We need a round robot vacuum that finds its way by lidar and trails a mop. It's for flats with mostly hard floors, a few rugs, and a pet or someone with long hair. Plan on 100,000 a year. The robot has to leave the factory for under 100 dollars, dock not included.

It must get under a sofa with 110 mm of room and drive between chair legs 370 mm apart, brushes included. Keep it under 4 kg with water in, so people can carry it in one hand. I want 8,000 Pa of suction at full power, and 3.3 hours on a charge in quiet mode, where it may draw 14 W. It should drive at 0.25 m/s or more, get over 15 mm door sills, and wipe a strip at least 230 mm wide. It needs room for 150 ml of dust and 150 ml of water. Owners must be able to empty it, fill it, wash the mop and get the main brush out to cut hair off, all without tools. It also has to drive properly with the mop taken off. When it touches furniture it should notice at 5 N or less. If someone picks it up, the wheels and brushes must stop even if the software has hung.

It uses the dock we already have. That gives 20 V at 1 A through two upward contacts, 82 mm apart, 7 mm above the floor and 69 mm in from the robot's front edge. The dock also sends an infrared beacon for homing.

## Design

**What the wheels have to push**

I expect 3.25 kg dry and 3.45 kg with water, so 34 N. For the worst case I put all of it on the drive wheels, 17 N each. On a tyre of 35 mm radius with a grip of 0.8, a wheel slips at 17 × 0.8 × 0.035 = 0.48 N m. Lifting it over a 15 mm edge takes 17 N × 28.7 mm = 0.49 N m. The drive therefore needs 0.5 N m at its peak, and 68 rpm for 0.25 m/s.

**Mop behind, caster in front, and the weight that follows**

Between the wheel slots only 204 mm is free, too little for a 230 mm strip. The cloth goes behind the wheels, where it can be 269 mm wide. Two spinning pads would scrub better, but they need drives in the space that the container, duct and pump fill, and they add motors to a 100 dollar robot. I choose a fixed cloth on a clip-on plate.

That leaves the caster in front, so the centre of mass must stay ahead of the axle with the mop off. Moving the wheels back would do it, but their slots already end 2 mm ahead of the mop plate's front tabs. Instead, ten steel plates of 45 × 30 × 3 mm stand beside the caster. They weigh 0.31 kg and sit 112 mm ahead of the axle: 0.31 × 112 / 3.25 = 11 mm of shift. My mass estimate then puts the centre 9 mm ahead. Without the plates the robot would tip back.

**Four gear stages beside each wheel**

A brushed 5 W motor at 4,800 rpm is cheap. Geared down 59:1, the drive is rated at 0.2 N m at the wheel, and 0.5 N m at its peak. Two stages of 7.7:1 would end in a 92-tooth wheel, 74 mm across at module 0.8 and larger than the tyre. Four stages fit in a flat arm outside the wheel, and give 81 rpm and 0.30 m/s.

The last gear sees 0.5 N m / 12 mm = 42 N at its teeth. They are 5.8 mm wide at module 0.8, which gives about 30 MPa with a form factor of 0.3. Acetal yields at about 65 MPa; fatigue, also in the nylon pinion, has to be worked out. Acetal and nylon gears alternate, so no pair runs on its own material. The case is glass-filled nylon, because it sets the gear centres.

The axle runs in two 686 ball bearings. The tyre's middle lies 4 mm beyond the middle of the one next to the wheel, so the weight puts 17 × 10.6 / 6.6 = 27 N on that bearing. At peak torque the gear puts more on the other one: 42 × 12.4 / 6.6 = 79 N. A 686 carries about 340 N or more at rest.

The arm swings about the motor's axis, 50 mm from the wheel, and drops the tyre 25 mm. A spring pulls a horn 31 mm above the pivot with about 16.5 N: 16.5 × 31 / 50 = 10 N at the tyre. On a flat floor the weight should hold the arm against its upper stop: the mop carries about 4 N behind the axle, which brings the caster to about 6 N. That leaves (32 − 6 − 4) / 2 = 11 N a wheel, less the brush head's share, which must be weighed. If less than the spring's 10 N is left, the spring must be weaker.

**A brush head that follows the floor**

The roller is 39 mm across and 134 mm long, with TPE blades and bristles in a shallow V. A brushed 12 W motor drives it through 6:1 at about 1,280 rpm. Fixed in the body, it would lose the floor at every dip. So the head hangs on pivots 40 mm ahead of the roller, and can sink 2.4 mm and rise 5.2 mm. A silicone bellows joins it to the container.

**One container for dust and water**

A water tank in the mop plate would put 150 g about 100 mm behind the axle, and take away half the moment that keeps the caster down. It would also be a second thing to empty. One welded clear container holds both, and lifts out through a lid in the deck.

Air passes the filter, a foam gasket and a duct to the fan, and leaves through the rear wall. The blades are 57 mm across and turn at 36,000 rpm, so their tips run at 107 m/s: 1.2 × 107² × 0.6 = 8,200 Pa. The factor of 0.6 has to be confirmed on the bought fan.

A small peristaltic pump drips water on the mop plate, where a channel that forks twice feeds four spouts.

**Touching, seeing and stopping**

The lidar stands at the rear under a fixed cap, 96 mm high. The bumper moves 4 mm on two springs. Each has about 0.16 N/mm and ends 10 mm compressed, so the pair gives 3.2 N. The bumper's pegs rest in vees, so a knock from the side also pushes it aft onto a switch.

Two wheel-drop switches and a container switch lie in series at the gate of the transistor that feeds the drives. Any one cuts the power without software.

**Power and wiring**

Four 18650 cells hold 14.4 V × 3.5 Ah = 50 Wh, and 50 / 14 W = 3.6 h. The pack stands across the robot behind the caster, with the main board above it. Neighbouring plugs along the board's edges differ in series or pin count. The leads of the pack and the brush head have service loops.

In the dock the logic is fed past the pack, through a diode, so the charger can end the charge by itself. Fed from the pack, the logic's current would keep the charge going, and if the firmware hung, the cells would be held at full voltage and could catch fire. A watchdog restarts a hung controller with the drives off, so no motor keeps the charge going either. A test with the firmware halted has to show that the charge ends.

Logic and charger share the dock's 1 A. Behind the diode there are 19.6 V, and I take 90% for each converter. The logic needs at most 7 W / (0.9 × 19.6 V) = 0.40 A. A charge current of 0.6 A needs 0.6 × 16.8 / (0.9 × 19.6) = 0.57 A, which makes 0.97 A together, to be measured; above 1 A the charge must be slowed. An empty pack then takes 3.5 / 0.6 = 5.8 h, and about an hour more for the tail.

**Tools for 100,000 a year**

At this volume moulds pay, so shells, gears, arms and container are injection moulded. Shells are ABS; the bumper and deck, which take knocks, are PC-ABS. Wheel axles are cold headed, charging pads and weights are stamped, and foam pads are die cut. Motors, fan, lidar, pump, battery and sensors are bought.

**Building and opening it**

Wheel modules, board and container go into the chassis from above, then the wall panels, deck and bumper. The robot is turned over for the brush head, battery and bottom shell, and last come roller, guard, side brush and mop. To change the battery, you take off the mop, side brush and hatch, then eleven screws and the bottom shell. A wheel module comes out only with the deck off. I accept that for a simple cradle.

**Check against the brief**

- Height 110 mm: met, 96 mm.
- Width 370 mm: met. The body is 330 mm wide, and 341 mm with the side brush's tips as it drives.
- Mass 4 kg: met by estimate, 3.45 kg with water; to be weighed.
- 8,000 Pa: to be tested.
- 3.3 h at 14 W: to be tested. The pack's rated energy gives 14.4 × 3.5 / 14 = 3.6 h, and the robot must get 3.3 / 3.6 = 92% of it before it shuts down at 12 V. The draw isn't worked out yet: the logic's 7 / 0.9 = 7.8 W leaves 6.2 W for fan, brushes and wheels. Cells of 3.2 Ah cost less, but would give 3.29 h with no reserve, and miss it.
- 0.25 m/s: met at 14.4 V, 0.30 m/s. Missed at 12 V and rated load, with at most 0.298 × 12 / 14.4 = 0.248 m/s; the motor must be faster.
- 15 mm sills: to be tested. The front edge clears them at 16.8 mm, but the torque has almost no margin. Friction alone fails: the edge takes a grip of 28.7 / 20 = 1.4, not 0.8, so the tread must hook on, or be made deeper. The ramp must also lift the caster, whose radius is only 11.5 mm.
- Wiping 230 mm: met, 269 mm.
- Water 150 ml: met. The deep part alone is 78 × 50 × 48 mm = 187 ml, less about 13 ml for a finger well and the valve's tube.
- Dust 150 ml: to be tested. There are about 190 ml ahead of the filter, but over a third of that lies round the inlet flap, which needs room to open. If that part doesn't fill, under 130 ml is left, and the wall to the water must move.
- No tools: met for container, mop and roller. The side brush has one screw.
- Pet and long hair: to be tested.
- Driving without the mop: to be tested; only about 2 N rests on the caster.
- Bumper 5 N: missed at the lidar cap, which has no switch. At the bumper itself to be tested; the switches add to the springs' 3.2 N.
- Stop when lifted: provided in the circuit, to be tested.
- Dock: the sizes are met. Pads 19 mm square stand 82 mm apart at 7 mm height, 69 mm from the front edge, and a receiver sits behind the bumper. Charging is to be tested: with so little weight on the caster, the dock's contacts may push up with only about 2 N together. Their force must be asked of the buyer.
- Cost: not costed; quotes are needed. The fixed cloth, brushed motors and single container serve it.

Known weak spots: the wet cloth doesn't lift, so it must come off for rugs. The buyer has yet to agree; otherwise the plate needs a lift. The lidar cap has no switch of its own, so it can push against the edge of a low sofa unnoticed, which misses the 5 N. It must be sprung and work a switch. How it moves on its posts without touching the lidar's head, 2 mm beneath it, and where the switch goes have to be worked out, and the force that this takes has to be tested. The model below still lacks the sprung cap, and it can't be released until that is in. The 3.3 V regulator sheds (5 − 3.3) × 0.5 = 0.85 W at full load and will run hot; its cooling has to be worked out.

design.py (build123d, millimetres) builds the pieces and their assembly, and ends with product, the parts list, where each made piece names the folder of its shop programs. Its other words: bodies: what moves as one, the first standing still; joins: how the copies of a body hold; joints: a tree, each at 0 in the pose drawn; stops: copies that meet at the end of a range; couples: gears, screws, belts and cables; followers: pushed along until they touch; rolls: how it runs on the floor; springs: their two ends; cables: drawn only; order: each copy with the way it comes from, and how far; show: about six seconds of the product at work; along: threaded on before the wire is fixed; bends: pressed aside as the other moves; limbs: a latch, tab or flap that bends as part of its piece; yearly: how many are made in a year; spec: the ratings, loads, sizes and flows of such a product; drives: what moves each axis. Part 1 of 4:

FILE: design.py
"""Round lidar robot vacuum with a trailing mop. The front is -y, the robot's left is +x."""

import functools
from math import acos, asin, atan2, cos, degrees, dist, hypot, radians, sin, sqrt, tan

from build123d import *


# Body. Heights count from the floor as the robot drives.
RADIUS, WALL, DRAFT = 165, 2, 0.6
BELLY, FLOOR, FLOOR_TOP = 10, 20, 22  # underside; underside and top of the chassis floor
DECK, CEILING, TRIM, SHOULDER = 77.6, 75, 80, 5  # the deck and all that is on it
RAMP_R, NOSE_R, NOSE_Z, RIM_R = 124, 146, 17, 153
STEP_Y = 11.5  # behind this the bottom shell runs out to the full radius
SEAM_LOW, SEAM_HIGH, TONGUE = 16.6, 70, (161.2, 162.8)
GAP_ANGLE, SIDE_SPAN, SEAM_ANGLE = 4.9, 31.6, 0.15
SIDE_ANGLE = GAP_ANGLE + SIDE_SPAN / 2
REAR_SPAN = 180 - 2 * (GAP_ANGLE + SIDE_SPAN + SEAM_ANGLE)
SIDE_EDGE = 159.6  # edge of the chassis floor behind the side panels
RECESS_R, EXHAUST = 161.5, (30, 35, 50)  # floor of the wall recesses; width, foot and head of the exhaust port
PILOT, PILOT_SMALL, CLEAR, CLEAR_SMALL = 2.3, 1.7, 3.3, 2.5  # for thread-forming screws 2.9 and 2.2
WELL_SEAT, WIDE_WELL, POCKET_WELL, POCKET_ANGLE = 18, (96, -72), (78, -111), 33
WELLS = [(-64, -91), (64, -91), WIDE_WELL, (-127, -46), (-149, 27), (149, 27), (137.5, -13), (-106, 102), (106, 102), (26, 152)]
TRIM_PEGS = [(0, -45)] + [(s * x, y) for x, y in ((70, -110), (110, -45), (75, 110)) for s in (1, -1)]
TRIM_PEG, TRIM_FIT, TRIM_CLEAR, SLOTTED_PEG = 3, 3.1, 4, TRIM_PEGS[-2]  # the middle peg locates the trim, a far one clocks it in a slot, the rest stand clear
TOWERS, TOWER_TOP = [(s * x, y) for x, y in ((28, -142), (125, -63), (92, 124)) for s in (1, -1)], 62
PAD_AT, PAD_SIZE, PAD_Z, PAD_T, PAD_LEG = [(41, -96), (-41, -96)], 19, 7, 0.5, (4, 3.5)  # legs: width, and length folded over inside
CONTACTS, CONTACT_SEAT, CONTACT_TOP = [(x, y - 7.5) for x, y in PAD_AT], 17, 26  # a spring contact presses on a folded leg of each pad
HATCH, HATCH_SCREW = (20, 48, 30, 45), (28, 35)
CLIFF_R, CLIFFS, CLIFF_EAR = 148, [(-12, 180), (-59.5, 0), (-120.5, 180), (-168, 0)], 17  # bearing, and the way the ear points

# Bumper
BUMPER_END, BUMPER_TRAVEL, BUMPER_SWAY, STRIP_Z, STRIP_R, BROW_R = 1.4, 4, 2.2, (16.8, 19.8), 154.5, 153.5
STRIP_SCREW_R, STRIP_SCREWS, STRIP_SEAT, BOSS_TOP = 159.5, (-12, -67.5, -112.5, -168), 19, 29
BUMPER_PEG, PEG_D, BUMPER_SPRING = (156.7, -8), 3.6, (45, -155, -137, 25.2)  # spring: x, its two ends, height
LENSES, LENS = (-12, -90, -168), (38, 45, 66)  # bearings; width, foot, head
BUMP_SWITCHES, BUMP_SWITCH_R = (-42, -138), 154.8

# Wheel module. In the arm's own frame the motor is at the origin, x points aft and z outward.
ARM_X, PIVOT_Y, PIVOT_Z, ARM = 127, 60, 37, 50
TYRE_R, RIM, TYRE_W, BLOCKS, TREAD = 35, 29, 21, 24, 2.2
HANG = 22.3
RIDE = degrees(atan2(PIVOT_Z - TYRE_R, sqrt(ARM**2 - (PIVOT_Z - TYRE_R) ** 2)))
FULL_DROP = 33  # 25 mm at the tyre
SLOT, NOTCH = (102, 129, -24, 54.5), (120, 141, -6.5, 36)
WELL_WALL = [(100, -29), (135.5, -29), (143, -12), (143, 70.5), (139.5, 77), (100, 77)]
HOUSING_FEET, FOOT_WAYS, FOOT_T, SPIGOT, HOUSING_TOP = [(112, -34), (112, 82), (147.5, 43)], (90, -90, 180), 3, (4.7, 1), 73.5  # a spigot locates each foot
CASE_WALL, CASE_FLOOR, CASE_SPLIT, CASE_ROOF, CASE_TOP = 1.7, 1.6, 9, 11.5, 13
LAYER = (2, 5.2, 8.4)  # where the three layers of gears begin
FACE, SHIFT, BACKLASH = 2.8, 0.3, 0.06
PIN_BORE, PIN_PRESS, PIN_SEAT, GEAR_PIN, SHORT_PIN = 2.1, 1.98, 2.1, 13.8, 11.8  # for needle rollers DIN 5402 of 2 mm, at most 0.2 under these lengths
PIN_SLOT = 2.4  # the case alone spaces the pins: the cover's seats for the first two are slots that point at the third
PIN_TOP, PIN_SKIN, HUB_SUNK = 12.6, 0.8, 0.8  # the cover's boss reaches into the third gear's hub
PINION, THIRD_PINION, WHEEL = 14, 16, 42  # teeth of the first three stages
LAST_PINION, LAST_WHEEL, MODULES = 12, 30, (0.5, 0.5, 0.6, 0.8)
WHEEL_RATIO = (WHEEL / PINION) ** 2 * WHEEL / THIRD_PINION * LAST_WHEEL / LAST_PINION
HORN, FINGER, CASE_EARS, EAR_R = (0, 31), (0, 35), [(-18, -2.7), (-59.5, 16)], 2.6
SPRING_X, SPRING_BAR, SPRING_D, SPRING_WIRE = 132.6, (-10, 71), 7, 0.8
WHEEL_SHAFT, ROLLER_SHAFT, SHAFT_FLAT, MOTOR_HOLE_ANGLE = 2, 2.3, 0.3, 55
WHEEL_MOTOR, ROLLER_MOTOR = (24.4, 30.8, 17, 3, 6.4, 1.6), (27.7, 37.8, 16, 2.5, 10, 2.6)  # sizes 370 and 385: can, length, hole spacing, thread, boss and its height
BEARING_Z, AXLE, AXLE_HEX, AXLE_HEAD, AXLE_END = (-3.4, -10), 6, 5, 9, 2 - TYRE_W  # two bearings 686
DROP_SWITCH, LEAD_NOTCH = (117.8, 34, 65.7), (98, 106, 24.8, 30.2)

# Caster and side brush
CASTER_AT, CASTER_WELL, CASTER_TURN, TRAIL, CASTER_R, CASTER_W = (0, -110), 50, 21, 6, 11.5, 21
CASTER_SEAT, STEM_TOP = 30, 42
BRUSH_AT, BRUSH_TURN, BRUSH_ARM, BRUSH_REACH = (-105, -73), 191, 38, 71  # three equal arms, as long as the tyre lets them be
BRUSH_DROOP = 10  # the free tips hang 3 below the floor line, so the floor bends the last 18 mm of each tuft flat
BRUSH_MOTOR_EARS = [(-16, -8), (-3, 19), (19, 10)]

# Brush head
ROLLER_Y, ROLLER_R, ROLLER_HALF, ROWS, TWIST, ROLLER_TURN = -18.5, 19.5, 67, 4, 60, 8
CORE_D, SLEEVE_R, BRISTLE_R, CHAMBER_R = 16, 10.5, 19.8, 20.4  # the head's weight lays bristles and blades on the floor
HEAD_PIVOT, HEAD_ARM_X, FLANGE = (-58.5, 16.5), 22, (15.5, 17.5)
SINK, FLOAT, LUG_Z, LUG_STOP_Y = 3.5, 7.5, 18.5, 24.7  # from a level floor the roller can sink 2.4 and rise 5.2
GUARD, OPENING, GUARD_Z, CHEEK_X = (-92, 92, -44, 21), (-70.5, 70.5, -35.5, -2), 5.5, 85
GUARD_GAP = 1  # each side of the guard, where it rises into the chassis floor
BAR_X, BAR_ENDS, BAR_D = 25.5, ((-40.5, 7.2), (2.8, 4.6)), 1.2
LIP_Y, LIP_TIP = (4.2, 5.2), (0.5, 0.6)  # the rubber lip behind the roller: its foot between guard and strip, and its edge
GUARD_SCREWS, GUARD_SEAT = [(s * x, 8.5) for x in (29.5, 67, 74) for s in (1, -1)], 7.9
LATCH_X, LATCH_Y, LATCH_TRAVEL, HOOK_X, LUG_X = 49, 15.2, 2.5, 45, 64
PLATE_X, ROLLER_MOTOR_AT, HEAD_PIN_Z = 72.4, (-42, 48.5), (0, 0.8)
HEAD_MODULE, HEAD_FACE, HEAD_PINION, IDLER, ROLLER_TEETH, IDLER_HUB = 0.7, 3.8, 11, 28, 22, 1.8  # the slow stage
ROLLER_RATIO, MOTOR_SEAT = WHEEL / PINION * ROLLER_TEETH / HEAD_PINION, CASE_FLOOR - ROLLER_MOTOR[5]
THROAT, THROAT_TOP = (-35, 35, -9.5, 3.5), 42.5
GROOVE, GROOVE_FLOOR, CUFF_SQUEEZE = (-0.9, 0.3), 40, 0.3  # in the throat's rim, for the cuff of the bellows: its two walls, out from the throat's outline
FOLD, FOLD_REACH, FOLD_T = (43.4, 51.4), 8, 0.52  # foot and head of the bellows' fold, how far it stands out, and its wall

# Container, fan, lidar, pump, battery and board
BAY, BAY_STEP, SHELF = (-85.3, 85.3, -19.6, 85), 28.2, (52, 54)
TUB, TUB_TOP, TUB_SHELF, TUB_T = (-85, 85, -19, 83.4), 72, 55, 2.5
GRIPS, GRIP_FLOOR = [(7, 36, y, y + 17) for y in (8, 48)], 59.5  # wells for thumb and finger
DUST_MOUTH, FILL_AT, VALVE_AT, DRIP_AT = (-81, 2, -13, 80.9), (66, 62), (40, 40), (58, 95)
DUST_LID_Z, DUST_LID_RIM = TUB_TOP + WALL + 0.7, 2.4  # its gasket of 1 mm is squeezed to 0.7
DUST_CATCH, DUST_CATCH_Y, DUST_LID_GIVE = 0.4, (20, 45), 0.5  # depth and ends of its hook and bead; beside the hook its rim stands back, so that the container's wall is the spring
FLAP_PEGS = [(x, -11.6) for x in (-24, 0, 24)]
AIR_WINDOW, FILTER, FILTER_TOP = (-70, -8, 26.5, 35), (-75, -3, 60.7, 71.3), 66
PLENUM, FILTER_RIM = 7, 3  # the filter's frame keeps a room for clean air behind its whole face
FOAM = 3  # the filter's seal and the outlet's gasket, each squeezed to 2.1
LID_HINGE, LID_PIN, LID_HALF, LID_END = (-23.5, 72.7), 4.4, 85.2, 86.6
LID_EAR, MAGNET_AT, MAGNET = (-65, -51, 80, 100.5), (-58, 93.5), (10, 1)
LID_BAR, LID_T, LID_GAP = TRIM - LID_HINGE[1], 3, 0.4
LID_LIP, DISH_AT, DISH_D, DISH_FLOOR = (16, 5, 2), (58, 89), 26, 72  # width, reach and thickness of the lid's lip, over a finger dish in the deck
LID_OPEN = round(2 * degrees(atan2(LID_BAR + LID_GAP, LID_BAR)), 1)  # it leans back on the trim
FAN_AT, FAN_EARS, DUCT_TOP, FAN_Z = (-23, 121), [(7.5, 100), (-74, 128)], 37, 38.4
LIDAR_AT, LIDAR_EAR_R, LIDAR_EARS, CAP_POST_R, CAP_POSTS, TURRET = (0, 124), 35.5, (65, 185, 305), 31, (30, 150, 270), 96
CAP_POST, COLLAR_TOP = (28.6, 34, -2.6, 2.6), 82  # the posts stand in sockets that reach up to the lidar's beam
PUMP_AT, PUMP_SCREWS, PORT_Z, PORT_X = (49, 114), [(30, 121), (68, 121)], FLOOR_TOP + 2.5, (VALVE_AT[0], DRIP_AT[0])
SPEAKER_AT, BIN_SWITCH = (82, 103), (-72, 8, 46.4)
WEIGHT, WEIGHT_PLATES, WEIGHT_AT, WEIGHT_Z = (45, 30, 3), 5, (49.5, -102.5), 35  # a stack each side of the caster keeps it down without the mop and with a full tank
WEIGHT_HOLES, WEIGHT_BORE, WEIGHT_CORNER = (-16, 16), 3.5, 3
WEIGHT_SCREWS = [(s * WEIGHT_AT[0] + x, WEIGHT_AT[1]) for s in (1, -1) for x in WEIGHT_HOLES]
BATTERY_BAY, BATTERY_TOP, PACK, BATTERY_PADS = (-80, 68.5, -83.2, -62.2), 52, (135, 19.2, 38), (-52, 52)
BATTERY_Y = (BATTERY_BAY[2] + BATTERY_BAY[3]) / 2
BOARD, BOARD_Z, BOARD_T, BOARD_HOLES = (-66, 66, -130, -63), 60, 1.6, [(48, -122), (-48, -122), (29, -77), (-29, -77)]
MAIN_SWITCH, ROCKER, ROCKER_PINS = (-35, -98), (15, 10.5), 5  # a rocker switch of size KCD11, standing on the board
KEYS, EYES = [(-10, -100), (10, -100)], [(-90, 143), (-168, 149)]  # eyes: dock receiver and wall sensor, by bearing and radius
# Sockets along the board's edges: the way each faces, its place along the edge, and its pins
PLUGS = {"left wheel": (0, -81, 6), "left drop": (0, -93, 2), "pump": (0, -100, 2), "left sensors": (0, -112.5, 7),
         "battery": (180, -70.6, 3), "right wheel": (180, -85, 6), "right drop": (180, -96.2, 2), "side brush": (180, -103.4, 2), "right sensors": (180, -115.6, 7),
         "fan": (90, -38, 8), "container": (90, -25, 2), "speaker": (90, -14, 2), "lidar": (90, -2, 4), "roller": (90, 16, 2), "dock": (270, -39, 3), "charge": (270, 23, 2)}

# Mop
MOP_R, MOP_FRONT, MOP_TONGUE, MOP_Z, MOP_T = 164, 60.5, (51, 72), 4, 2.6
CLOTH_R, CLOTH_FRONT, CLOTH_TONGUE, HEM = 160, 70, (60, 70), 3.5
CLOTH_T, RIB, RIB_DEPTH = 1, 2.5, 0.6  # microfibre with a knitted loop pile, whose rows are formed as ribs
TAPE_T, HEM_Z, HEM_SLOPE, PADDING_T, FASTENER_T = 0.5, 0.8, 50, 1.5, 2
MOP_PROUD = 0.5  # the soft pad stands this far below the floor line, and takes about 4 N off the wheels' stops
PADDING_TOP, FASTENERS = HEM_Z + CLOTH_T + PADDING_T, [(-62, 112), (62, 112), (0, 138), (0, 77)]
OUTLET_PITCH, CHANNEL_PITCH, CHANNEL = 66, 7, 2.4  # the water's four ways to the cloth
SPOUT_D, SPOUT_Z = 4.4, PADDING_TOP - MOP_PROUD - 0.2  # each ends in a spout that presses on the padding, which wicks the water out
CLIP_X, REAR_HOOKS, CATCH_ANGLE, HOOK_LEDGE = 100, [(97, 114), (-97, 114)], 40, 16


# Sketches and features that many pieces use

def polar(r, angle, centre=(0, 0)):
    return centre[0] + r * cos(radians(angle)), centre[1] + r * sin(radians(angle))


def bearing(a, b):
    return degrees(atan2(b[1] - a[1], b[0] - a[0]))


def meet(a, ra, b, rb, side):
    """The point ra from a and rb from b, left (1) or right (-1) of the line from a to b."""
    d = dist(a, b)
    return polar(ra, bearing(a, b) + side * degrees(acos((ra * ra + d * d - rb * rb) / (2 * ra * d))), a)


def rect(x0, x1, y0, y1, r=0, grow=0):
    with BuildSketch() as s:
        with Locations(((x0 + x1) / 2, (y0 + y1) / 2)):
            size = (x1 - x0 + 2 * grow, y1 - y0 + 2 * grow)
            RectangleRounded(*size, r + grow) if r else Rectangle(*size)
    return s.sketch


def discs(d, *centres):
    with BuildSketch() as s:
        with Locations(*(centres or [(0, 0)])):
            Circle(d / 2)
    return s.sketch


def slot(length, width, centre, toward, grow=0):
    """A slot with round ends that points at another place."""
    with BuildSketch() as s:
        with Locations(centre):
            SlotOverall(length + 2 * grow, width + 2 * grow, rotation=bearing(centre, toward))
    return s.sketch


def hexagon(flats):
    with BuildSketch() as s:
        RegularPolygon(flats / 2, 6, major_radius=False)
    return s.sketch


def outline(*corners):
    """A polygon; a third number rounds that corner."""
    if sum(a[0] * b[1] - a[1] * b[0] for a, b in zip(corners, corners[1:] + corners[:1])) < 0:
        corners = corners[::-1]
    with BuildSketch() as s:
        Polygon(*[c[:2] for c in corners], align=None)
        for x, y, r in (c for c in corners if len(c) == 3):
            fillet(s.vertices().sort_by_distance((x, y, 0))[0], r)
    return s.sketch


def sector(r0, r1, a0, a1):
    with BuildSketch() as s:
        with BuildLine():
            for r in (r0, r1):
                ThreePointArc(polar(r, a0), polar(r, (a0 + a1) / 2), polar(r, a1))
            for a in (a0, a1):
                Line(polar(r0, a), polar(r1, a))
        make_face()
    return s.sketch


def belt(*circles, grow=0):
    """Circles (centre, radius), each joined to the next by its tangents."""
    with BuildSketch() as s:
        for centre, r in circles:
            add(discs(2 * (r + grow), centre))
        for (a, ra), (b, rb) in zip(circles, circles[1:]):
            left, right = (bearing(a, b) + k * degrees(acos((ra - rb) / dist(a, b))) for k in (1, -1))
            add(outline(polar(ra + grow, left, a), polar(ra + grow, right, a), polar(rb + grow, right, b), polar(rb + grow, left, b)))
    return s.sketch


def inset(sketch, by):
    with BuildSketch() as s:
        add(sketch)
        offset(amount=-by, kind=Kind.INTERSECTION)
    return s.sketch


def both(sketch):
    """A sketch of the left side, and its mirror image."""
    return [sketch, sketch.mirror(Plane.YZ)]


def drafted(sketch, z0, z1, draft=DRAFT, on=Plane.XY):
    """The sketch, or each of a list, drawn from z0 to z1 and narrowing by the draft as it goes."""
    solids = []
    for face in (f for s in (sketch if isinstance(sketch, list) else [sketch]) for f in s.faces()):
        solid = Solid.extrude(face.moved(Location((0, 0, z0))), (0, 0, z1 - z0))
        if draft:
            sides = [f for f in solid.faces() if abs(f.normal_at().Z) < 0.5]
            solid = solid.draft(sides, Plane(origin=(0, 0, z0), z_dir=(0, 0, z1 - z0)), draft)
        solids.append(solid.moved(on.location))
    return solids


def pad(*how, **more):
    add(drafted(*how, **more))


def pocket(*how, **more):
    add(drafted(*how, **more), mode=Mode.SUBTRACT)


def pilots(d, places, mouth, floor):
    """Holes for thread-forming screws, with a little draft."""
    pocket(discs(d + 0.05, *places), mouth, floor)


def lead_ins(d, places, mouth, way, size=0.4, on=Plane.XY):
    """Chamfers at the mouths of bores; way is 1 or -1, into the bore."""
    pocket(discs(d + 2 * size, *places), mouth, mouth + way * (size + 0.1), 45, on)


def turned(profile, start=0, sweep=360, at=(0, 0)):
    """A profile of (radius, height) corners swept about an upright axis."""
    face = (Plane.XZ * outline(*profile)).face()
    return Solid.revolve(face, sweep, Axis.Z).rotate(Axis.Z, start).translate((*at, 0))


def radial(angle, r=0):
    """The upright plane that faces outward at a bearing: x runs along the rim, y is the height."""
    return Plane(origin=(*polar(r, angle), 0), x_dir=(*polar(1, angle + 90), 0), z_dir=(*polar(1, angle), 0))


def teeth(module, count, shift):
    """Involute spur teeth of 20 degrees, one of them on +x."""
    pitch = module * count / 2
    base, root, tip = pitch * cos(radians(20)), pitch - module * (1.25 - shift), pitch + module * (1 + shift)
    involute = lambda r: tan(acos(base / r)) - acos(base / r)
    half = lambda r: degrees((module * (radians(90) + 2 * shift * tan(radians(20))) - BACKLASH) / (2 * pitch) + involute(pitch) - involute(max(r, base)))
    foot = base if base > root + 0.1 else root
    edges = []
    for k in range(count):
        a = k * 360 / count
        for s in (1, -1):
            edges.append(Edge.make_three_point_arc(*(polar(r, a + s * half(r)) for r in (foot, (foot + tip) / 2, tip))))
            if foot > root:
                edges.append(Edge.make_line(polar(root, a + s * half(root)), polar(foot, a + s * half(foot))))
        edges.append(Edge.make_line(polar(tip, a - half(tip)), polar(tip, a + half(tip))))
        edges.append(Edge.make_line(polar(root, a + half(root)), polar(root, a + 360 / count - half(root))))
    return Face(Wire(edges))


def meshed(turn, a, count_a, b, count_b):
    """How the gear at b stands when the one at a is turned so far."""
    line = bearing(a, b)
    return line + 180 + 180 / count_b - (turn - line) * count_a / count_b


ALONG_X, ALONG_Y = Plane.YZ, Plane.XZ  # sketches on them are (y, z) and (x, z); ALONG_Y's depth runs toward the front

# Gear centres of a wheel arm and of the brush head
SPANS = [m * (count + WHEEL) / 2 for m, count in zip(MODULES, (PINION, PINION, THIRD_PINION))] + [MODULES[3] * (LAST_PINION + LAST_WHEEL) / 2]
HUB = (-ARM, 0)
FIRST = polar(SPANS[0], 130)
SECOND = polar(SPANS[1], 165, FIRST)
THIRD = meet(SECOND, SPANS[2], HUB, SPANS[3], -1)
MOTOR_HOLES = [polar(WHEEL_MOTOR[2] / 2, MOTOR_HOLE_ANGLE + k) for k in (0, 180)]
ROLLER_AT = (ROLLER_Y, ROLLER_R)
IDLER_AT = polar(HEAD_MODULE * (IDLER + ROLLER_TEETH) / 2, 150, ROLLER_AT)
HEAD_GEAR_AT = meet(IDLER_AT, HEAD_MODULE * (IDLER + HEAD_PINION) / 2, ROLLER_MOTOR_AT, SPANS[0], 1)
ROLLER_MOTOR_HOLES = [polar(ROLLER_MOTOR[2] / 2, bearing(HEAD_GEAR_AT, ROLLER_MOTOR_AT) + k, ROLLER_MOTOR_AT) for k in (90, -90)]
HEAD_EARS = [polar(16, 45, IDLER_AT), polar(16, 140, HEAD_GEAR_AT)]
STOP_Y, STOP_Z = polar(hypot(*CASE_EARS[0]), bearing((0, 0), CASE_EARS[0]) + FULL_DROP, (PIVOT_Y, PIVOT_Z - EAR_R))
UP_STOP_Y, UP_STOP_Z = polar(hypot(*THIRD), bearing((0, 0), THIRD) + RIDE, (PIVOT_Y, PIVOT_Z + 15.2))
HEAD_STOP_Z = polar(dist(HEAD_PIVOT, ROLLER_AT), bearing(HEAD_PIVOT, ROLLER_AT) + FLOAT, HEAD_PIVOT)[1] + CHAMBER_R + WALL
LUG_STOP_Z = HEAD_PIVOT[1] + (LUG_Z - HEAD_PIVOT[1]) / cos(radians(SINK)) - (LUG_STOP_Y - HEAD_PIVOT[0]) * tan(radians(SINK))
CLIFF_SCREWS = [polar(CLIFF_EAR, a + 90 + way, polar(CLIFF_R, a)) for a, way in CLIFFS]
BRUSH_MOTOR_SCREWS = [(BRUSH_AT[0] + x, BRUSH_AT[1] + y) for x, y in BRUSH_MOTOR_EARS]
ELBOW_SCREWS = [(VALVE_AT[0] + 9, VALVE_AT[1]), (DRIP_AT[0] - 9, DRIP_AT[1])]
ELBOW_PEG = (VALVE_AT[0] - 9, VALVE_AT[1])
EYE_SCREWS = [polar(11, a + 90, polar(r, a)) for a, r in EYES]
SWITCH_PEGS = [(0, 3.25), (0, -3.25)]


def at_cliffs(sketch):
    return [Rot(0, 0, a) * Pos(CLIFF_R, 0) * sketch for a, _ in CLIFFS]


def rocker_opening():
    return Pos(*MAIN_SWITCH) * rect(-ROCKER[0] / 2, ROCKER[0] / 2, -ROCKER[1] / 2, ROCKER[1] / 2, 0.5, grow=0.4)


def at_cap_posts(sketch):
    return [Rot(0, 0, a) * sketch for a in CAP_POSTS]


def mop_hook_slots(grow=0):
    return both(rect(CLIP_X - 5.8, CLIP_X + 5.8, 58.4, 61.4, grow=grow)) + [rect(x - 6.3, x + 6.3, y - 1.3, y + 1.75, grow=grow) for x, y in REAR_HOOKS]


# The skin

@functools.cache
def make_bottom_shell():
    inside = BELLY + WALL
    nose = [(RAMP_R - 1, BELLY), (RAMP_R, BELLY), (NOSE_R, NOSE_Z), (NOSE_R, NOSE_Z + WALL), (RAMP_R - 0.3, inside), (RAMP_R - 1, inside)]
    tail = [(RAMP_R - 1, BELLY), (RAMP_R, BELLY), (RADIUS - 0.1, 12.6, 3), (RADIUS, SEAM_LOW - 0.2), (RADIUS - WALL + 0.5, SEAM_LOW - 0.2), (RADIUS - WALL, SEAM_LOW - 0.7), (RADIUS - WALL - 0.1, 14.5), (RAMP_R - 0.3, inside), (RAMP_R - 1, inside)]
    dish = [(0, 8), (27.5, 8), (27.5, BELLY - 0.1), (23, 13.6, 3), (19, 12, 3), (15.8, 14.6), (0, 14.6)]
    with BuildPart() as p:
        pad(discs(2 * RAMP_R - 2), BELLY, inside, 0)
        add(turned(nose, 90).split(Plane.XZ.offset(-STEP_Y)))
        add(turned(tail, -90).split(Plane.XZ.offset(-STEP_Y), Keep.BOTTOM))
        pad(both(rect(140, 161, STEP_Y, STEP_Y + 1.8)), 13, 17.4, 0)
        skin = turned([(0, inside - 1), (RAMP_R, inside - 1), (NOSE_R, NOSE_Z + 1), (NOSE_R, FLOOR), (0, FLOOR)]).split(Plane.XZ.offset(-STEP_Y))
        skin += turned([(0, inside - 1), (RAMP_R, inside - 1), (162, 13.5), (162, FLOOR), (0, FLOOR)]).split(Plane.XZ.offset(-STEP_Y), Keep.BOTTOM)
        # Dish for the side brush, with a ridge against hair
        add(turned([(0, 10.8), (29.5, 10.8), (29.5, 11.5), (24, 16), (0, 16.6)], at=BRUSH_AT) & skin & drafted(discs(2 * 141), 0, 30, 0)[0])
        add((turned([(0, 10.8), (28, 10.8), (29.4, 16), (0, 16)], at=BRUSH_AT) & drafted(discs(2 * 135), 16, 10, 10)[0]) - skin)
        add(turned(dish, at=BRUSH_AT), mode=Mode.SUBTRACT)
        pocket(discs(11, BRUSH_AT), 14, 18, 0)
        # Collars round the wheel slots and the caster well
        wheel_slot = rect(*SLOT, 2) + rect(*NOTCH, 1.5)
        collar = rect(*SLOT, 2, grow=1.8) + rect(*NOTCH, 1.5, grow=1.8)
        slant = Pos(*POCKET_WELL) * Rot(0, 0, POCKET_ANGLE)
        risers = both(collar) + both(rect(141.5, 145, 24.5, 29.5)) + [discs(CASTER_WELL + 4, CASTER_AT), discs(12, *WELLS) + discs(14.2, WIDE_WELL), slant * rect(-12.5, 12.5, -7, 7, 3.5)]
        add([s & skin for s in drafted(risers, BELLY, FLOOR + 1, 1)])
        pocket(both(wheel_slot) + [discs(CASTER_WELL, CASTER_AT)], BELLY, FLOOR, 1)
        # Screw wells
        pocket([discs(8.4, *WELLS) + discs(10.6, WIDE_WELL), slant * rect(-10.5, 10.5, -5, 5, 1.5)], BELLY, WELL_SEAT, 1.5)
        pocket(discs(CLEAR, *WELLS, POCKET_WELL), WELL_SEAT, FLOOR, 0)
        pocket(at_cliffs(rect(-5.5, 12, -14.5, 14.5, 3)), BELLY, FLOOR + 1, 0)
        # Opening for the brush head, its two stops, and the ribs that close its pivots
        pocket(rect(GUARD[0] - 0.6, GUARD[1] + 0.6, GUARD[2] - 0.6, GUARD[3] + 1.7, 7.6), BELLY, inside, 0)
        pad(both(rect(LUG_X - 4, LUG_X + 4, LUG_STOP_Y - 1.4, LUG_STOP_Y)), inside, LUG_STOP_Z, 0)
        pad(both(rect(HEAD_ARM_X + 5.5, HEAD_ARM_X + 7, HEAD_PIVOT[0] - 2, HEAD_PIVOT[0] + 2)), inside, HEAD_PIVOT[1] - 2.3)
        pad(rect(-69.4, -68, -80, -64), inside, FLOOR + 4)  # end stop of the battery
        pad(both(rect(45, 114.4, 77, 78.4) + rect(113, 114.4, 66, 92) + rect(74, 75.4, 77, 88)) + [rect(-50, 20, 136, 137.4)], inside, FLOOR - 0.1)  # ribs over the mop
        # Label field, stepped seat of the mop plate, scoop, small marks beside the caster, and reliefs beside the wheels' screws
        pocket(rect(-52, 52, -75.5, -46.5, 3), BELLY, BELLY + 0.5, 0)
        pad(rect(-94, 94, 46.2, 70, 4), inside, inside + 0.7, 0)
        pocket(rect(-93, 93, 46.5, 69, 3), BELLY, BELLY + 0.9, 20)
        pocket(rect(-90, 90, 50.5, 68, 2), BELLY, BELLY + 1.3, 0)
        pocket(sector(116, 123.4, -59.5, -40), BELLY, BELLY + 0.7, 65)
        pocket([discs(3, (29, -115), (-29, -115)), discs(1.6, (27.5, -120), (-27.5, -120))], BELLY, BELLY + 0.8, 0)
        pocket(both(outline((103, 12.5), (103, 23.5), (96, 18, 1.5))), BELLY, BELLY + 0.7, 0)
        # On the ramp: a seam ahead of the caster, and a shallow pocket ahead of the right wheel
        ramp = lambda r, deep: BELLY + deep + (r - RAMP_R) * (NOSE_Z - BELLY) / (NOSE_R - RAMP_R)
        pocket(outline((-130, 5), (-147, 5), (-147, ramp(147, 0.3)), (-130, ramp(130, 0.3))), -0.25, 0.25, 0, ALONG_X)
        add(turned([(128.5, 5), (139, 5), (139, ramp(139, 0.7)), (128.5, ramp(128.5, 0.7))], -168.2, 3.6), mode=Mode.SUBTRACT)
        # Hatch under the water valve
        pad(rect(*HATCH, 1.5, grow=1.3), inside, inside + 1.2, 0)
        pocket(rect(*HATCH, 1.5), BELLY, inside, 0)
        pocket(rect(HATCH[0] + 1.5, HATCH[1] - 1.5, HATCH[2] + 1.2, HATCH[3] - 1.2, 1), inside, inside + 1.2, 0)
        # Bezels of the charging pads
        half = PAD_SIZE / 2
        pad([rect(x - 13, x + 13, y - 13.5, y + 13.5, 3) for x, y in PAD_AT], BELLY, PAD_Z + PAD_T, 42)
        pocket([rect(x - 11, x + 11, y - 11.5, y + 11.5, 3) for x, y in PAD_AT], inside, PAD_Z + PAD_T + WALL, 15)
        pocket([rect(x - PAD_LEG[0] / 2 - 0.15, x + PAD_LEG[0] / 2 + 0.15, y + s * (half + 0.1) - 0.6, y + s * (half + 0.1) + 0.6) for x, y in PAD_AT for s in (1, -1)], PAD_Z, inside, 0)
        # Slots for the mop's hooks, each in a collar, and the collar that the water drips through
        add([s & skin for s in drafted(mop_hook_slots(1.6) + both(rect(CLIP_X - 7, CLIP_X + 7, 55.5, 58)), BELLY, HOOK_LEDGE)])
        pocket(mop_hook_slots(), BELLY, HOOK_LEDGE)
        pad(discs(7.6, DRIP_AT), inside, 18)
        pocket(discs(4.6, DRIP_AT), BELLY, 18)
    return p.part


def panel_section():
    """The wall, with a tongue at foot and head that the two shells hold."""
    inner, (t0, t1) = RADIUS - WALL, TONGUE
    return [(t0, 14.8), (t1, 14.8), (t1, SEAM_LOW), (RADIUS, SEAM_LOW), (RADIUS, SEAM_HIGH - 0.2), (t1, SEAM_HIGH - 0.2), (t1, 72.4), (t0 + 0.5, 72.4), (t0, 71.7), (t0, 69.6), (inner, 67.8), (inner, 18.6), (t0, 16.8)]


def wall_recess(angle, width, foot, head, r):
    """A recess in a wall panel, and the bulge behind it that keeps the wall even."""
    mouth = rect(-width / 2, width / 2, foot, head, r)
    ring = lambda r0, r1: turned([(r0, 0), (r1, 0), (r1, DECK), (r0, DECK)], angle - 30, 60)
    add(drafted(rect(-width / 2, width / 2, foot, head, r, grow=1.7), RADIUS + 1, 150, 2 + abs(angle), radial(angle))[0] & ring(RECESS_R - 1.6, RADIUS - 1))
    add(drafted(mouth, RADIUS + 1, 150, 2 + abs(angle), radial(angle))[0] & ring(RECESS_R, RADIUS + 1), mode=Mode.SUBTRACT)


def floor_clip(y, edge):
    """Two jaws that grip the edge of the chassis floor, and hold a panel until the shells close on it.."""
    ring = lambda *profile: turned(profile, -30, 60)
    tip, grip = 156.8, sqrt(edge**2 - y * y)
    slack = 10 * tan(radians(DRAFT)) - 0.03
    add(drafted(rect(y - 5, y + 5, FLOOR - 1.7, FLOOR_TOP + 1.7), RADIUS, 140, DRAFT, ALONG_X)[0] & ring((tip, 10), (RADIUS - 1, 10), (RADIUS - 1, 30), (tip, 30)))
    add(drafted(rect(y - 6, y + 6, FLOOR - slack, FLOOR_TOP + slack), grip - 10, RADIUS, DRAFT, ALONG_X)[0] & ring((140, 10), (edge + 0.1, 10), (edge + 0.1, 30), (140, 30)), mode=Mode.SUBTRACT)
    add(ring((tip - 0.5, FLOOR - 0.7), (tip + 1.5, FLOOR + 0.3), (tip + 1.5, FLOOR_TOP - 0.3), (tip - 0.5, FLOOR_TOP + 0.7)), mode=Mode.SUBTRACT)


@functools.cache
def make_side_panel():
    with BuildPart() as p:
        add(turned(panel_section(), -SIDE_SPAN / 2, SIDE_SPAN))
        floor_clip(0, SIDE_EDGE)
        wall_recess(0, 76, 22, 47, 8)
    return p.part


@functools.cache
def make_rear_panel():
    width, foot, head = EXHAUST
    with BuildPart() as p:
        add(turned(panel_section(), -REAR_SPAN / 2, REAR_SPAN))
        for s in (1, -1):
            floor_clip(s * 50, TONGUE[1])
            wall_recess(s * 12, 25, 27, 45, 7)
        pocket(rect(-width / 2, width / 2, foot, head, 1.5), RADIUS + 1, 160, 0, ALONG_X)
        pad([rect(y - 0.6, y + 0.6, foot - 1, head + 1) for y in (-9, -3, 3, 9)], 163.4, 162, 0, ALONG_X)  # finger guard
        for s in (1, -1):  # finger notches beside the mop plate's catches
            add(turned([(160, 14), (166, 14), (166, 19.5), (160, 19.5)], s * (REAR_SPAN / 2 - 3) - 3.2, 6.4), mode=Mode.SUBTRACT)
    return p.part


def lid_opening():
    x, front, back = LID_HALF + LID_GAP, LID_HINGE[0] - LID_BAR - LID_GAP, LID_END + LID_GAP
    return outline((-x, front), (x, front), (x, back, 2), (-x, back, 2))


@functools.cache
def make_top_trim():
    with BuildPart() as p:
        add(turned([(0, DECK), (148, DECK), (148, DECK + 1), (146.6, TRIM), (0, TRIM)]))
        pocket([lid_opening(), rect(*LID_EAR, 3, grow=LID_GAP), discs(72, LIDAR_AT), rect(-36, 36, LID_END, LIDAR_AT[1] + 30), discs(12.6, *KEYS), rocker_opening(), discs(DISH_D, DISH_AT)], TRIM, DECK, 0)
        pad(discs(TRIM_PEG, *TRIM_PEGS), DECK, CEILING, 0)
    return p.part


@functools.cache
def make_top_shell():
    """, but for its rim."""
    deck_r, ledge = BROW_R - BUMPER_TRAVEL - 0.5, CEILING - 0.2
    front = [(146, CEILING), (147, CEILING), (147.1, ledge - 2), (150.8, ledge - 2), (151.2, 42), (152.6, 42), (RIM_R, ledge - 2), (156.8, ledge - 2), (156.8, ledge), (deck_r, ledge), (deck_r - 0.1, DECK, 0.8), (146, DECK)]
    rear = [(146, CEILING), (RADIUS - WALL - 0.1, CEILING, SHOULDER - WALL - 0.1), (RADIUS - WALL, SEAM_HIGH + 0.5), (RADIUS - WALL + 0.5, SEAM_HIGH), (RADIUS, SEAM_HIGH), (RADIUS - 0.1, DECK, SHOULDER), (146, DECK)]
    closed = [(147, CEILING + 1), (147.1, SEAM_HIGH), (TONGUE[0] - 0.2, SEAM_HIGH), (TONGUE[0] - 0.2, 72.6), (163.5, 72.6), (161, CEILING + 1)]
    lidar = lambda r, angles: [polar(r, a, LIDAR_AT) for a in angles]
    with BuildPart() as p:
        pad(discs(2 * 146), CEILING, DECK, 0)
        add(turned(front, 180 - GAP_ANGLE, 180 + 2 * GAP_ANGLE))
        add(turned(rear, GAP_ANGLE, 180 - 2 * GAP_ANGLE))
        add([turned(closed, a, 0.7) for a in (GAP_ANGLE, 180 - GAP_ANGLE - 0.7)])
        # Ribs behind the panels' tongues
        pad([sector(159.6, TONGUE[0] - 0.2, a - 3, a + 3) for a in (11, 34, 48, 68, 112, 132, 146, 169)], CEILING + 0.5, 70.4)
        # Gaps in the skirt that the infrared eyes look through
        for angle, _ in EYES:
            pocket(outline((-15, 41), (15, 41), (13, 66), (-13, 66)), 149, 155, 0, radial(angle))
        # Container opening, seat of the lid's magnet, keys, main switch and turret
        pocket(lid_opening(), DECK, CEILING, 0)
        pocket(discs(MAGNET[0] + 0.2, MAGNET_AT), DECK, DECK - MAGNET[1], 0)
        pocket([discs(TRIM_FIT, TRIM_PEGS[0]), slot(TRIM_CLEAR, TRIM_FIT, SLOTTED_PEG, TRIM_PEGS[0])], DECK, CEILING, 0)
        pocket(discs(TRIM_CLEAR, *(peg for peg in TRIM_PEGS[1:] if peg != SLOTTED_PEG)), DECK, CEILING, 0)
        pocket([discs(12, *KEYS), rocker_opening(), discs(57, LIDAR_AT), discs(CLEAR_SMALL, *lidar(CAP_POST_R, CAP_POSTS))], DECK, CEILING, 0)
        pad(discs(71.4, LIDAR_AT) - discs(68, LIDAR_AT), DECK, COLLAR_TOP, 2)
        inner, outer, _, half = CAP_POST
        socket = rect(inner + 0.3, outer + 0.8, -half - 1.4, half + 1.4) - rect(inner, outer - 0.13, 0.13 - half, half - 0.13)
        pad([Pos(*LIDAR_AT) * s for s in at_cap_posts(socket)], DECK, COLLAR_TOP)
        # Finger dish under the lid's lip
        dish = discs(DISH_D, DISH_AT) & rect(0, RADIUS, LID_END + WALL + LID_GAP, RADIUS)
        pad(inset(dish, -1.6), CEILING, DISH_FLOOR - WALL)
        pocket(dish, DECK, DISH_FLOOR, 2)
        # Bosses
        pad(discs(6.2, *TOWERS), CEILING, TOWER_TOP)
        pilots(PILOT, TOWERS, TOWER_TOP, CEILING)
        pad(discs(4.6, *lidar(LIDAR_EAR_R, LIDAR_EARS)), CEILING, 69)
        pocket(discs(PILOT_SMALL, *lidar(LIDAR_EAR_R, LIDAR_EARS)), 69, CEILING, 0)
        pad(discs(4.6, *EYE_SCREWS), CEILING, 62)
        pilots(PILOT_SMALL, EYE_SCREWS, 62, CEILING)
        pad(both(rect(21.4, 22.8, -140, -33)) + both(rect(92, 93.4, -110, -33)) + [rect(-93, 93, y - 1.4, y) for y in (-33, -58, -85)], CEILING, CEILING - 3)
    return p.part


@functools.cache
def make_bumper():
    foot, inner = STRIP_Z[1], RADIUS - WALL
    wall = [(inner + 0.3, foot), (RADIUS + 0.3, foot), (RADIUS - 0.3, DECK, SHOULDER), (BROW_R, DECK), (BROW_R, CEILING + 0.3), (inner - 0.3, CEILING - 0.1, SHOULDER - WALL)]
    screws = [polar(STRIP_SCREW_R, a) for a in STRIP_SCREWS]
    x, front, _, z = BUMPER_SPRING
    width, sill, head = LENS
    with BuildPart() as p:
        add(turned(wall, 180 - BUMPER_END, 180 + 2 * BUMPER_END))
        # Bosses for the strip, each tied to the wall by a rib
        pad([discs(4.6, *screws)] + [Rot(0, 0, a) * rect(STRIP_SCREW_R + 1, inner + 1, -0.7, 0.7) for a in STRIP_SCREWS], BOSS_TOP, foot + 1.2)
        pocket(discs(PILOT_SMALL, *screws), foot, BOSS_TOP - 1.2, 0)
        # Seats and spigots of the two springs
        pad(discs(6.6, (x, z), (-x, z)), 157.9, -front, 1, ALONG_Y)
        pad(discs(4.2, (x, z), (-x, z)), -front, -front - 4, 3, ALONG_Y)
        # Infrared windows, and the groove under each side window
        for a in LENSES:
            pocket(rect(-width / 2, width / 2, sill, head, 2, grow=-0.3), 160.5, 167, -13, radial(a))
        for start in (-19, -177):
            add(turned([(RADIUS - 0.7, 23.2), (RADIUS + 1, 22.4), (RADIUS + 1, 26.4), (RADIUS - 0.7, 25.6)], start, 16), mode=Mode.SUBTRACT)
    return p.part


@functools.cache
def make_bumper_strip():
    z0, z1 = STRIP_Z
    screws = [polar(STRIP_SCREW_R, a) for a in STRIP_SCREWS]
    x, y = BUMPER_PEG
    with BuildPart() as p:
        add(turned([(STRIP_R, z0), (RADIUS - 0.8, z0), (RADIUS + 0.3, z0 + 1.2), (RADIUS + 0.3, z1), (STRIP_R, z1)], 180 - BUMPER_END, 180 + 2 * BUMPER_END))
        pocket(at_cliffs(rect(0, 8, -15, 15, 2)), z0, z1, 0)
        pocket([Rot(0, 0, a) * rect(STRIP_R - 1, STRIP_R + 4.4, -3.5, 3.5, 2) for a in (-8, -172)], z0, z0 + 1, 0)
        pocket(both(outline((150, -4), (154, -4), (160, 5), (150, 5))), z0, z1, 0)
        pad(discs(5.3, *screws), z1, z1 + 1.2, 0)
        pocket(discs(4.5, *screws), z0, STRIP_SEAT, 0)
        pocket(discs(CLEAR_SMALL, *screws), z0, z1 + 2, 0)
        pad(discs(PEG_D, (x, y), (-x, y)), z1, z1 + 2.8, 0)  # pegs that guide the bumper and hold it in
    return p.part


@functools.cache
def make_bumper_lens():
    width, sill, head = LENS
    ring = lambda r0, r1: turned([(r0 + 0.05, 40), (r1 + 0.05, 40), (r1 - 0.27, 70), (r0 - 0.27, 70)], -20, 40)
    with BuildPart() as p:
        add(drafted(rect(-width / 2, width / 2, sill, head, 2, grow=-0.1), 150, 170, 0, ALONG_X)[0] & ring(162.5, 164))
        add(drafted(rect(-width / 2, width / 2, sill, head, 2, grow=2), 150, 170, 0, ALONG_X)[0] & ring(161.8, 163))
    return p.part


@functools.cache
def make_hatch():
    with BuildPart() as p:
        pad(rect(*HATCH, 1.5, grow=-0.25), BELLY, BELLY + WALL, 0)
        pad(discs(7, HATCH_SCREW), BELLY + WALL, 13.6, 0)
        pocket(discs(4.8, HATCH_SCREW), BELLY, BELLY + WALL, 0)
        pocket(discs(CLEAR_SMALL, HATCH_SCREW), BELLY, 14, 0)
    return p.part


@functools.cache
def make_cliff_window():
    with BuildPart() as p:
        pad(rect(-5, 5, -13, 13, 2), FLOOR_TOP, FLOOR_TOP + 1.2, 0)
        pad(rect(-4, 4, -12, 12, 1.5), FLOOR_TOP, 17.5, 1)
        pocket([rect(-2.7, 2.7, y, y + 10, 1) for y in (-10.7, 0.7)], FLOOR_TOP + 1.2, 18.8, 1)
        pocket(rect(-4, 4, -0.5, 0.5), 17.5, 17.9, 0)
    return p.part

@functools.cache
def make_charging_pad(folded=True):
    """Its two legs go through the bezel and are folded over behind it."""
    half, (leg, fold), bend = PAD_SIZE / 2, PAD_LEG, 0.4  # a notch beside each leg lets it bend
    edge, back = half + PAD_T, PAD_T + WALL
    if folded:
        side = [(edge, 0, bend + PAD_T), (edge, back + PAD_T, bend + PAD_T), (half - fold, back + PAD_T), (half - fold, back), (half, back, bend), (half, PAD_T, bend)]
    else:
        side = [(edge, 0, bend + PAD_T), (edge, back + fold + 0.2), (half, back + fold + 0.2), (half, PAD_T, bend)]
    with BuildPart() as p:
        pad(rect(-half, half, -half, half, 1) - rect(-leg / 2 - 1, leg / 2 + 1, -half - 1, half + 1) + rect(-leg / 2 - 1, leg / 2 + 1, 0.9 - half, half - 0.9), 0, PAD_T, 0)
        pad(outline(*side, *[(-c[0], *c[1:]) for c in side[::-1]]), -leg / 2, leg / 2, 0, ALONG_X)
    return p.part


@functools.cache
def make_lid():
    y, z = LID_HINGE
    plan = outline((-LID_HALF, y), (LID_HALF, y), (LID_HALF, LID_END, 1.6), (-LID_HALF, LID_END, 1.6))
    with BuildPart() as p:
        pad(plan, CEILING, TRIM)
        pocket(rect(1.6 - LID_HALF, LID_HALF - 1.6, y - 1, LID_END - 1.6), CEILING, TRIM - LID_T, 0)
        pad((discs(2 * LID_BAR, LID_HINGE) - discs(2 * (LID_BAR - LID_T), LID_HINGE)) & rect(y - 8, y + 0.2, z, TRIM + 1), 0.1 - LID_HALF, LID_HALF - 0.1, 0, ALONG_X)
        for s in (1, -1):
            pad((discs(10.4, LID_HINGE) + rect(y, y + 5.2, z, TRIM - 1)) & rect(y - 6, y + 6, z - 3.2, TRIM), s * (LID_HALF - 0.1), s * (LID_HALF - 3.1), 0, ALONG_X)
            pad(discs(LID_PIN, LID_HINGE), s * (LID_HALF - 1), s * (LID_HALF + 3.5), 0, ALONG_X)
        # An ear carries the magnet, and a rib keeps the container down
        pad(rect(*LID_EAR, 3), DECK + 0.2, TRIM, 0)
        pocket(discs(MAGNET[0] + 0.2, MAGNET_AT), DECK + 0.2, DECK + 0.2 + MAGNET[1], 0)
        pad(rect(44, 45.6, 20, 60), TRIM - LID_T, TUB_TOP + WALL + 0.3)
        # A finger lifts it by this lip
        width, reach, thick = LID_LIP
        pad(rect(DISH_AT[0] - width / 2, DISH_AT[0] + width / 2, LID_END - reach, LID_END + reach, 2), TRIM - thick, TRIM, 0)
    return p.part


@functools.cache
def make_lidar_cap():
    posts = [polar(CAP_POST_R, a) for a in CAP_POSTS]
    with BuildPart() as p:
        add(turned([(0, TURRET), (34.9, TURRET, 3), (35, 90), (33.2, 90), (33.1, TURRET - WALL, 1.2), (0, TURRET - WALL)]))
        pad(at_cap_posts(rect(*CAP_POST, 0.6)), TURRET - 1, DECK)
        pilots(PILOT_SMALL, posts, DECK, TURRET - 3)
    return p.part


@functools.cache
def make_keypad():
    """Start and home keys."""
    with BuildPart() as p:
        pad(belt(*[(k, 9) for k in KEYS]), CEILING, CEILING - 1, 0)
        pad(discs(11.6, *KEYS), CEILING, TRIM + 0.5, 0)
        chamfer(p.edges().group_by(Axis.Z)[-1], 0.5)
        pocket(discs(9, *KEYS), CEILING - 1, TRIM - 1, 2)
        pad(discs(4.2, *KEYS), TRIM - 1, BOARD_Z + BOARD_T + 5.15, 1)
    return p.part


# The chassis

@functools.cache
def make_chassis():
    tall = lambda sketch, top: pad(sketch, FLOOR_TOP, top)
    x0, x1, y0, y1 = BAY
    px, py = BUMPER_PEG
    sx, _, seat, sz = BUMPER_SPRING
    feet = [(s * x, y) for x, y in HOUSING_FEET for s in (1, -1)]
    with BuildPart() as p:
        with BuildSketch(Plane.XY.offset(FLOOR)):
            Circle(RIM_R)
            add([sector(150, 158, a0, a1) for a0, a1 in ((-108, -72), (-49, -27), (-153, -131))])
            add(sector(150, RADIUS - WALL + 0.27 - BUMPER_TRAVEL, -94, -86))  # takes the knock of the bumper
            add([sector(150, SIDE_EDGE, 0, 180), sector(150, TONGUE[1], 38, 142)] + both(rect(150, 160, -14, 0) + rect(150, 160.6, 0, 15.5)))
            add(at_cliffs(rect(-6, 6, -14, 14, 3)))
            add(at_cliffs(rect(-4.1, 4.1, -12.1, 12.1, 1.5)), mode=Mode.SUBTRACT)
            add(both(rect(SLOT[0], SLOT[1], -25.5, 55.5, 2) + rect(120, 141, -6.5, 38.5, 1.5)), mode=Mode.SUBTRACT)
            add([rect(GUARD[0] - GUARD_GAP, GUARD[1] + GUARD_GAP, -51, 26, 3), rect(29.5, 88, -55, -40), rect(31, 88, -60, -40), rect(71, 88, -66, -40)], mode=Mode.SUBTRACT)
            # The bumper's pegs rest in vees: a knock from the side drives the near peg aft along its flank, onto the switch
            apex, flank, back = py - PEG_D / sqrt(2), PEG_D / 2 + BUMPER_SWAY + 0.2, py + PEG_D / 2 + BUMPER_TRAVEL + 0.3
            add(both(outline((px, apex), (px + 3, apex + 3), (RADIUS, apex + 3), (RADIUS, back), (px - flank, back), (px - flank, apex + flank))), mode=Mode.SUBTRACT)
            add([discs(13, VALVE_AT), discs(4.4, DRIP_AT), discs(9, BRUSH_AT), rect(36.5, 43.5, 90, 110, 3)], mode=Mode.SUBTRACT)
            add(discs(2.4, SPEAKER_AT, *[polar(6.5, a, SPEAKER_AT) for a in range(0, 360, 60)]), mode=Mode.SUBTRACT)
        extrude(amount=WALL)
        # Wheel wells with the lower halves of the pivot bearings and the drop stops
        well = outline(*WELL_WALL)
        tall(both(well - inset(well, WALL)), PIVOT_Z)
        tall(both(rect(ARM_X + 1, ARM_X + 8, STOP_Y - 2, STOP_Y + 2)), STOP_Z)
        for s in (1, -1):
            pocket(discs(27.7, (PIVOT_Y, PIVOT_Z)), s * 99, s * 103, 0, ALONG_X)
            pocket(discs(6.3, (PIVOT_Y, PIVOT_Z)), s * 140, s * 144, 0, ALONG_X)
        tall(both(rect(143.5, 160.6, 13.3, 15.5)), 67)  # closes the gap behind the bumper's ends
        tall(both(rect(142, 145, 13.3, 15.5)), PIVOT_Z)
        # Container bay: a deep part behind, a shelf over the brush head
        pad(rect(x0 - 2.4, x1 + 2.4, BAY_STEP - 2.2, y1 + 2.4), FLOOR_TOP, CEILING)
        add(drafted(rect(x0 - 2.4, x1 + 2.4, y0 - 2.4, BAY_STEP), FLOOR_TOP, CEILING)[0].split(Plane.XY.offset(SHELF[0])))
        pocket(rect(x0, x1, BAY_STEP, y1, 3), FLOOR_TOP, CEILING, -DRAFT)
        add(drafted(rect(x0, x1, y0 + 0.2, 60, 3), FLOOR_TOP, CEILING, -DRAFT)[0].split(Plane.XY.offset(SHELF[1])), mode=Mode.SUBTRACT)
        pad([rect(x - 0.8, x + 0.8, BAY_STEP - 1, BAY_STEP + 0.6) for x in (-55, -20, 50)], FLOOR_TOP, 40)  # hold the container against its gasket
        for s in (1, -1):  # and these lead it onto the valve's spigot
            ramp = drafted(outline((s * (x1 - 0.65), FLOOR_TOP), (s * (x1 - 0.47), 39), (s * (x1 + 0.6), 47), (s * (x1 + 0.6), FLOOR_TOP)), 0, -y1, 0, ALONG_Y)[0]
            add([rib & ramp for rib in drafted([rect(-90, 90, y - 0.9, y + 0.9) for y in (VALVE_AT[1], 72)], FLOOR_TOP, 50)])
        pocket(rect(x0 - 0.4, x1 + 0.4, y0 - 3, y0 + 4), CEILING, 67, 0)
        pocket(rect(*THROAT, 3, grow=0.8), SHELF[1], SHELF[0], 0)
        pocket(rect(*AIR_WINDOW, 1), -y1 + 1, -y1 - 3, 0, ALONG_Y)
        # Saddles of the lid's hinge
        (ly, lz), half = LID_HINGE, LID_PIN / 2 + 0.15
        pad(both(rect(x1 + 0.4, x1 + 1.9, ly - 5, y0 - 1)), 66, CEILING)
        for s in (1, -1):
            pocket(discs(2 * half, LID_HINGE) + outline((ly - half, lz), (ly + half, lz), (ly + half + 0.05, 76), (ly - half - 0.05, 76)), s * 85, s * 89, 0, ALONG_X)
        pad(both(rect(44, 56, -20, -18.4)), SHELF[0], HEAD_STOP_Z)  # the brush head rises to these
        # Pocket of the container switch
        bx, by, bz = BIN_SWITCH
        pad(rect(bx - 8, bx + 8, by - 4.5, by + 4.5, 1), SHELF[0], bz - 1.5)
        pocket(rect(bx - 6.55, bx + 6.55, by - 3.05, by + 3.05), SHELF[1], bz)
        pocket(rect(bx - 5.8, bx + 5.8, by - 1.5, by + 1.5), bz, bz - 2, 0)
        # Battery bay and caster well, both open below
        tall([rect(*BATTERY_BAY, 2, grow=2)], BATTERY_TOP + WALL)
        tall(discs(CASTER_WELL + 3.6, CASTER_AT), CASTER_SEAT + 4)
        pocket(rect(*BATTERY_BAY, 2), FLOOR, BATTERY_TOP)
        pocket(rect(BATTERY_BAY[0] + 1.5, BATTERY_BAY[0] + 11.5, -76.5, -63, 1), BATTERY_TOP, BATTERY_TOP + WALL, 0)  # passes the pack's plug
        pocket(discs(CASTER_WELL - 0.4, CASTER_AT), FLOOR, CASTER_SEAT + 2)
        pad(discs(8.4, CASTER_AT), CASTER_SEAT + 3, CASTER_SEAT, 0)
        pad(discs(8.4, CASTER_AT), CASTER_SEAT + 3, STEM_TOP - 2.3)
        pocket(discs(4.15, CASTER_AT), CASTER_SEAT, STEM_TOP, 0)
        # Saddles of the brush head, under the floor
        hy, hz = HEAD_PIVOT
        pad(both(rect(HEAD_ARM_X + 4.4, HEAD_ARM_X + 8.4, hy - 3.6, hy + 4.2)), FLOOR, hz - 2.1)
        for s in (1, -1):
            pocket(discs(4.7, HEAD_PIVOT) + outline((hy - 2.35, hz), (hy + 2.35, hz), (hy + 2.45, 13), (hy - 2.45, 13)), s * (HEAD_ARM_X + 4), s * (HEAD_ARM_X + 9), 0, ALONG_X)
        # Troughs of the bumper springs, pegs of its switches, ring of the speaker
        tall(both(rect(sx - 4.7, sx + 4.7, seat - 11, seat + 1.8) - rect(sx - 3.2, sx + 3.2, seat - 12, seat)), sz + 4)
        pad([Rot(0, 0, a) * Pos(BUMP_SWITCH_R - 1.75, 0) * discs(1.92, *SWITCH_PEGS) for a in BUMP_SWITCHES], FLOOR_TOP, FLOOR_TOP + 5, 0)
        tall(discs(26.6, SPEAKER_AT) - discs(23.2, SPEAKER_AT), FLOOR_TOP + 3)
        # Walls that carry the rim of the deck, front wall, and ribs that stiffen the floor
        tall([sector(156.8, 159.3, a0, a1) for a0, a1 in ((31.5, 49.5), (57.5, 66), (117.5, 122.5), (130.5, 148.5))], CEILING)
        tall([sector(RIM_R - 2.2, RIM_R, a0, a1) for a0, a1 in ((-97, -83), (-35, -24), (-156, -145))], 41.8)
        pad([rect(-0.7, 0.7, -151.5, -136)] + both(rect(87, 100.5, 27, 28.4)) + both(rect(25, 60, -111.7, -110.3)) + [rect(20.3, 21.7, 87, 150), rect(69.5, 128, -83.4, -82)], FLOOR_TOP, FLOOR_TOP + 6)
        # Towers for the top shell and the board, cored from below
        tall(discs(10.6, *TOWERS), TOWER_TOP)
        pocket(discs(7, *TOWERS), FLOOR, TOWER_TOP - WALL)
        pocket(discs(CLEAR, *TOWERS), TOWER_TOP - WALL, TOWER_TOP, 0)
        tall(discs(7.6, *BOARD_HOLES[:2]), BOARD_Z)
        pocket(discs(4.2, *BOARD_HOLES[:2]), FLOOR, BOARD_Z - 9)
        pad(discs(6.2, *BOARD_HOLES[2:]), BATTERY_TOP + WALL, BOARD_Z)
        pocket(discs(PILOT, *BOARD_HOLES), BOARD_Z, BOARD_Z - 7, 0)
        # Bosses
        tall(discs(6.2, *WELLS, POCKET_WELL), 30)
        pocket(discs(PILOT, *WELLS, POCKET_WELL), FLOOR, 28.5, 0)
        for places, top in ((WEIGHT_SCREWS, WEIGHT_Z), (FAN_EARS, DUCT_TOP - WALL), (BRUSH_MOTOR_SCREWS, 31), (PUMP_SCREWS, 30)):
            tall(discs(6.2, *places), top)
            pilots(PILOT, places, top, FLOOR_TOP - 0.4)
        tall(discs(6.6, *feet), PIVOT_Z)
        tall([tie for foot, a in zip(HOUSING_FEET, FOOT_WAYS) for tie in both(Pos(*foot) * Rot(0, 0, a) * rect(2, 5.6, -0.8, 0.8))], PIVOT_Z - 1)
        pad(discs(SPIGOT[0], *feet), PIVOT_Z, PIVOT_Z + SPIGOT[1], 15)
        pilots(PILOT, feet, PIVOT_Z + SPIGOT[1], FLOOR_TOP + 2)
        pad(discs(5.6, *CONTACTS), FLOOR, CONTACT_SEAT, 0)
        pocket(discs(2.97, *CONTACTS), CONTACT_SEAT, FLOOR_TOP, 0)
        lead_ins(2.97, CONTACTS, CONTACT_SEAT, 1, 0.3)
        tall(discs(4.6, *CLIFF_SCREWS), 28)
        pocket(discs(PILOT_SMALL, *CLIFF_SCREWS), 28, FLOOR_TOP, 0)
        pad(discs(4.6, HATCH_SCREW), FLOOR, 13.6)
        pocket(discs(PILOT_SMALL, HATCH_SCREW), 13.6, FLOOR + 0.4, 0)
        pad(discs(4.6, ELBOW_SCREWS[1]), 18.5, PORT_Z - 0.8, 0)
        pad(discs(4.6, ELBOW_SCREWS[0]), FLOOR, 16.8, 0)
        pad(discs(3.2, ELBOW_PEG), FLOOR, 16.8)
        pad(discs(2, ELBOW_PEG), 16.8, 15.4, 0)
        pad(discs(2, ELBOW_PEG), 15.4, 14.9, 30)
        pocket(discs(PILOT_SMALL, *ELBOW_SCREWS), 16, PORT_Z, 0)
    return p.part


# Wheel module

def arm_outline(grow=0):
    body = belt((FIRST, 13), (SECOND, 13), (THIRD, 15.2), (HUB, 14.6), grow=grow)
    return body + belt((MOTOR_HOLES[0], 6), (FIRST, 13), (MOTOR_HOLES[1], 6), (MOTOR_HOLES[0], 6), grow=grow)


def arm_ears():
    return [belt((CASE_EARS[0], EAR_R), (polar(5, bearing(CASE_EARS[0], FIRST), CASE_EARS[0]), 2.8)), belt((CASE_EARS[1], EAR_R), (polar(5, -40, CASE_EARS[1]), 2.8))]


def arm_horn():
    return belt((HORN, 3.4), ((-5, 19), 6))
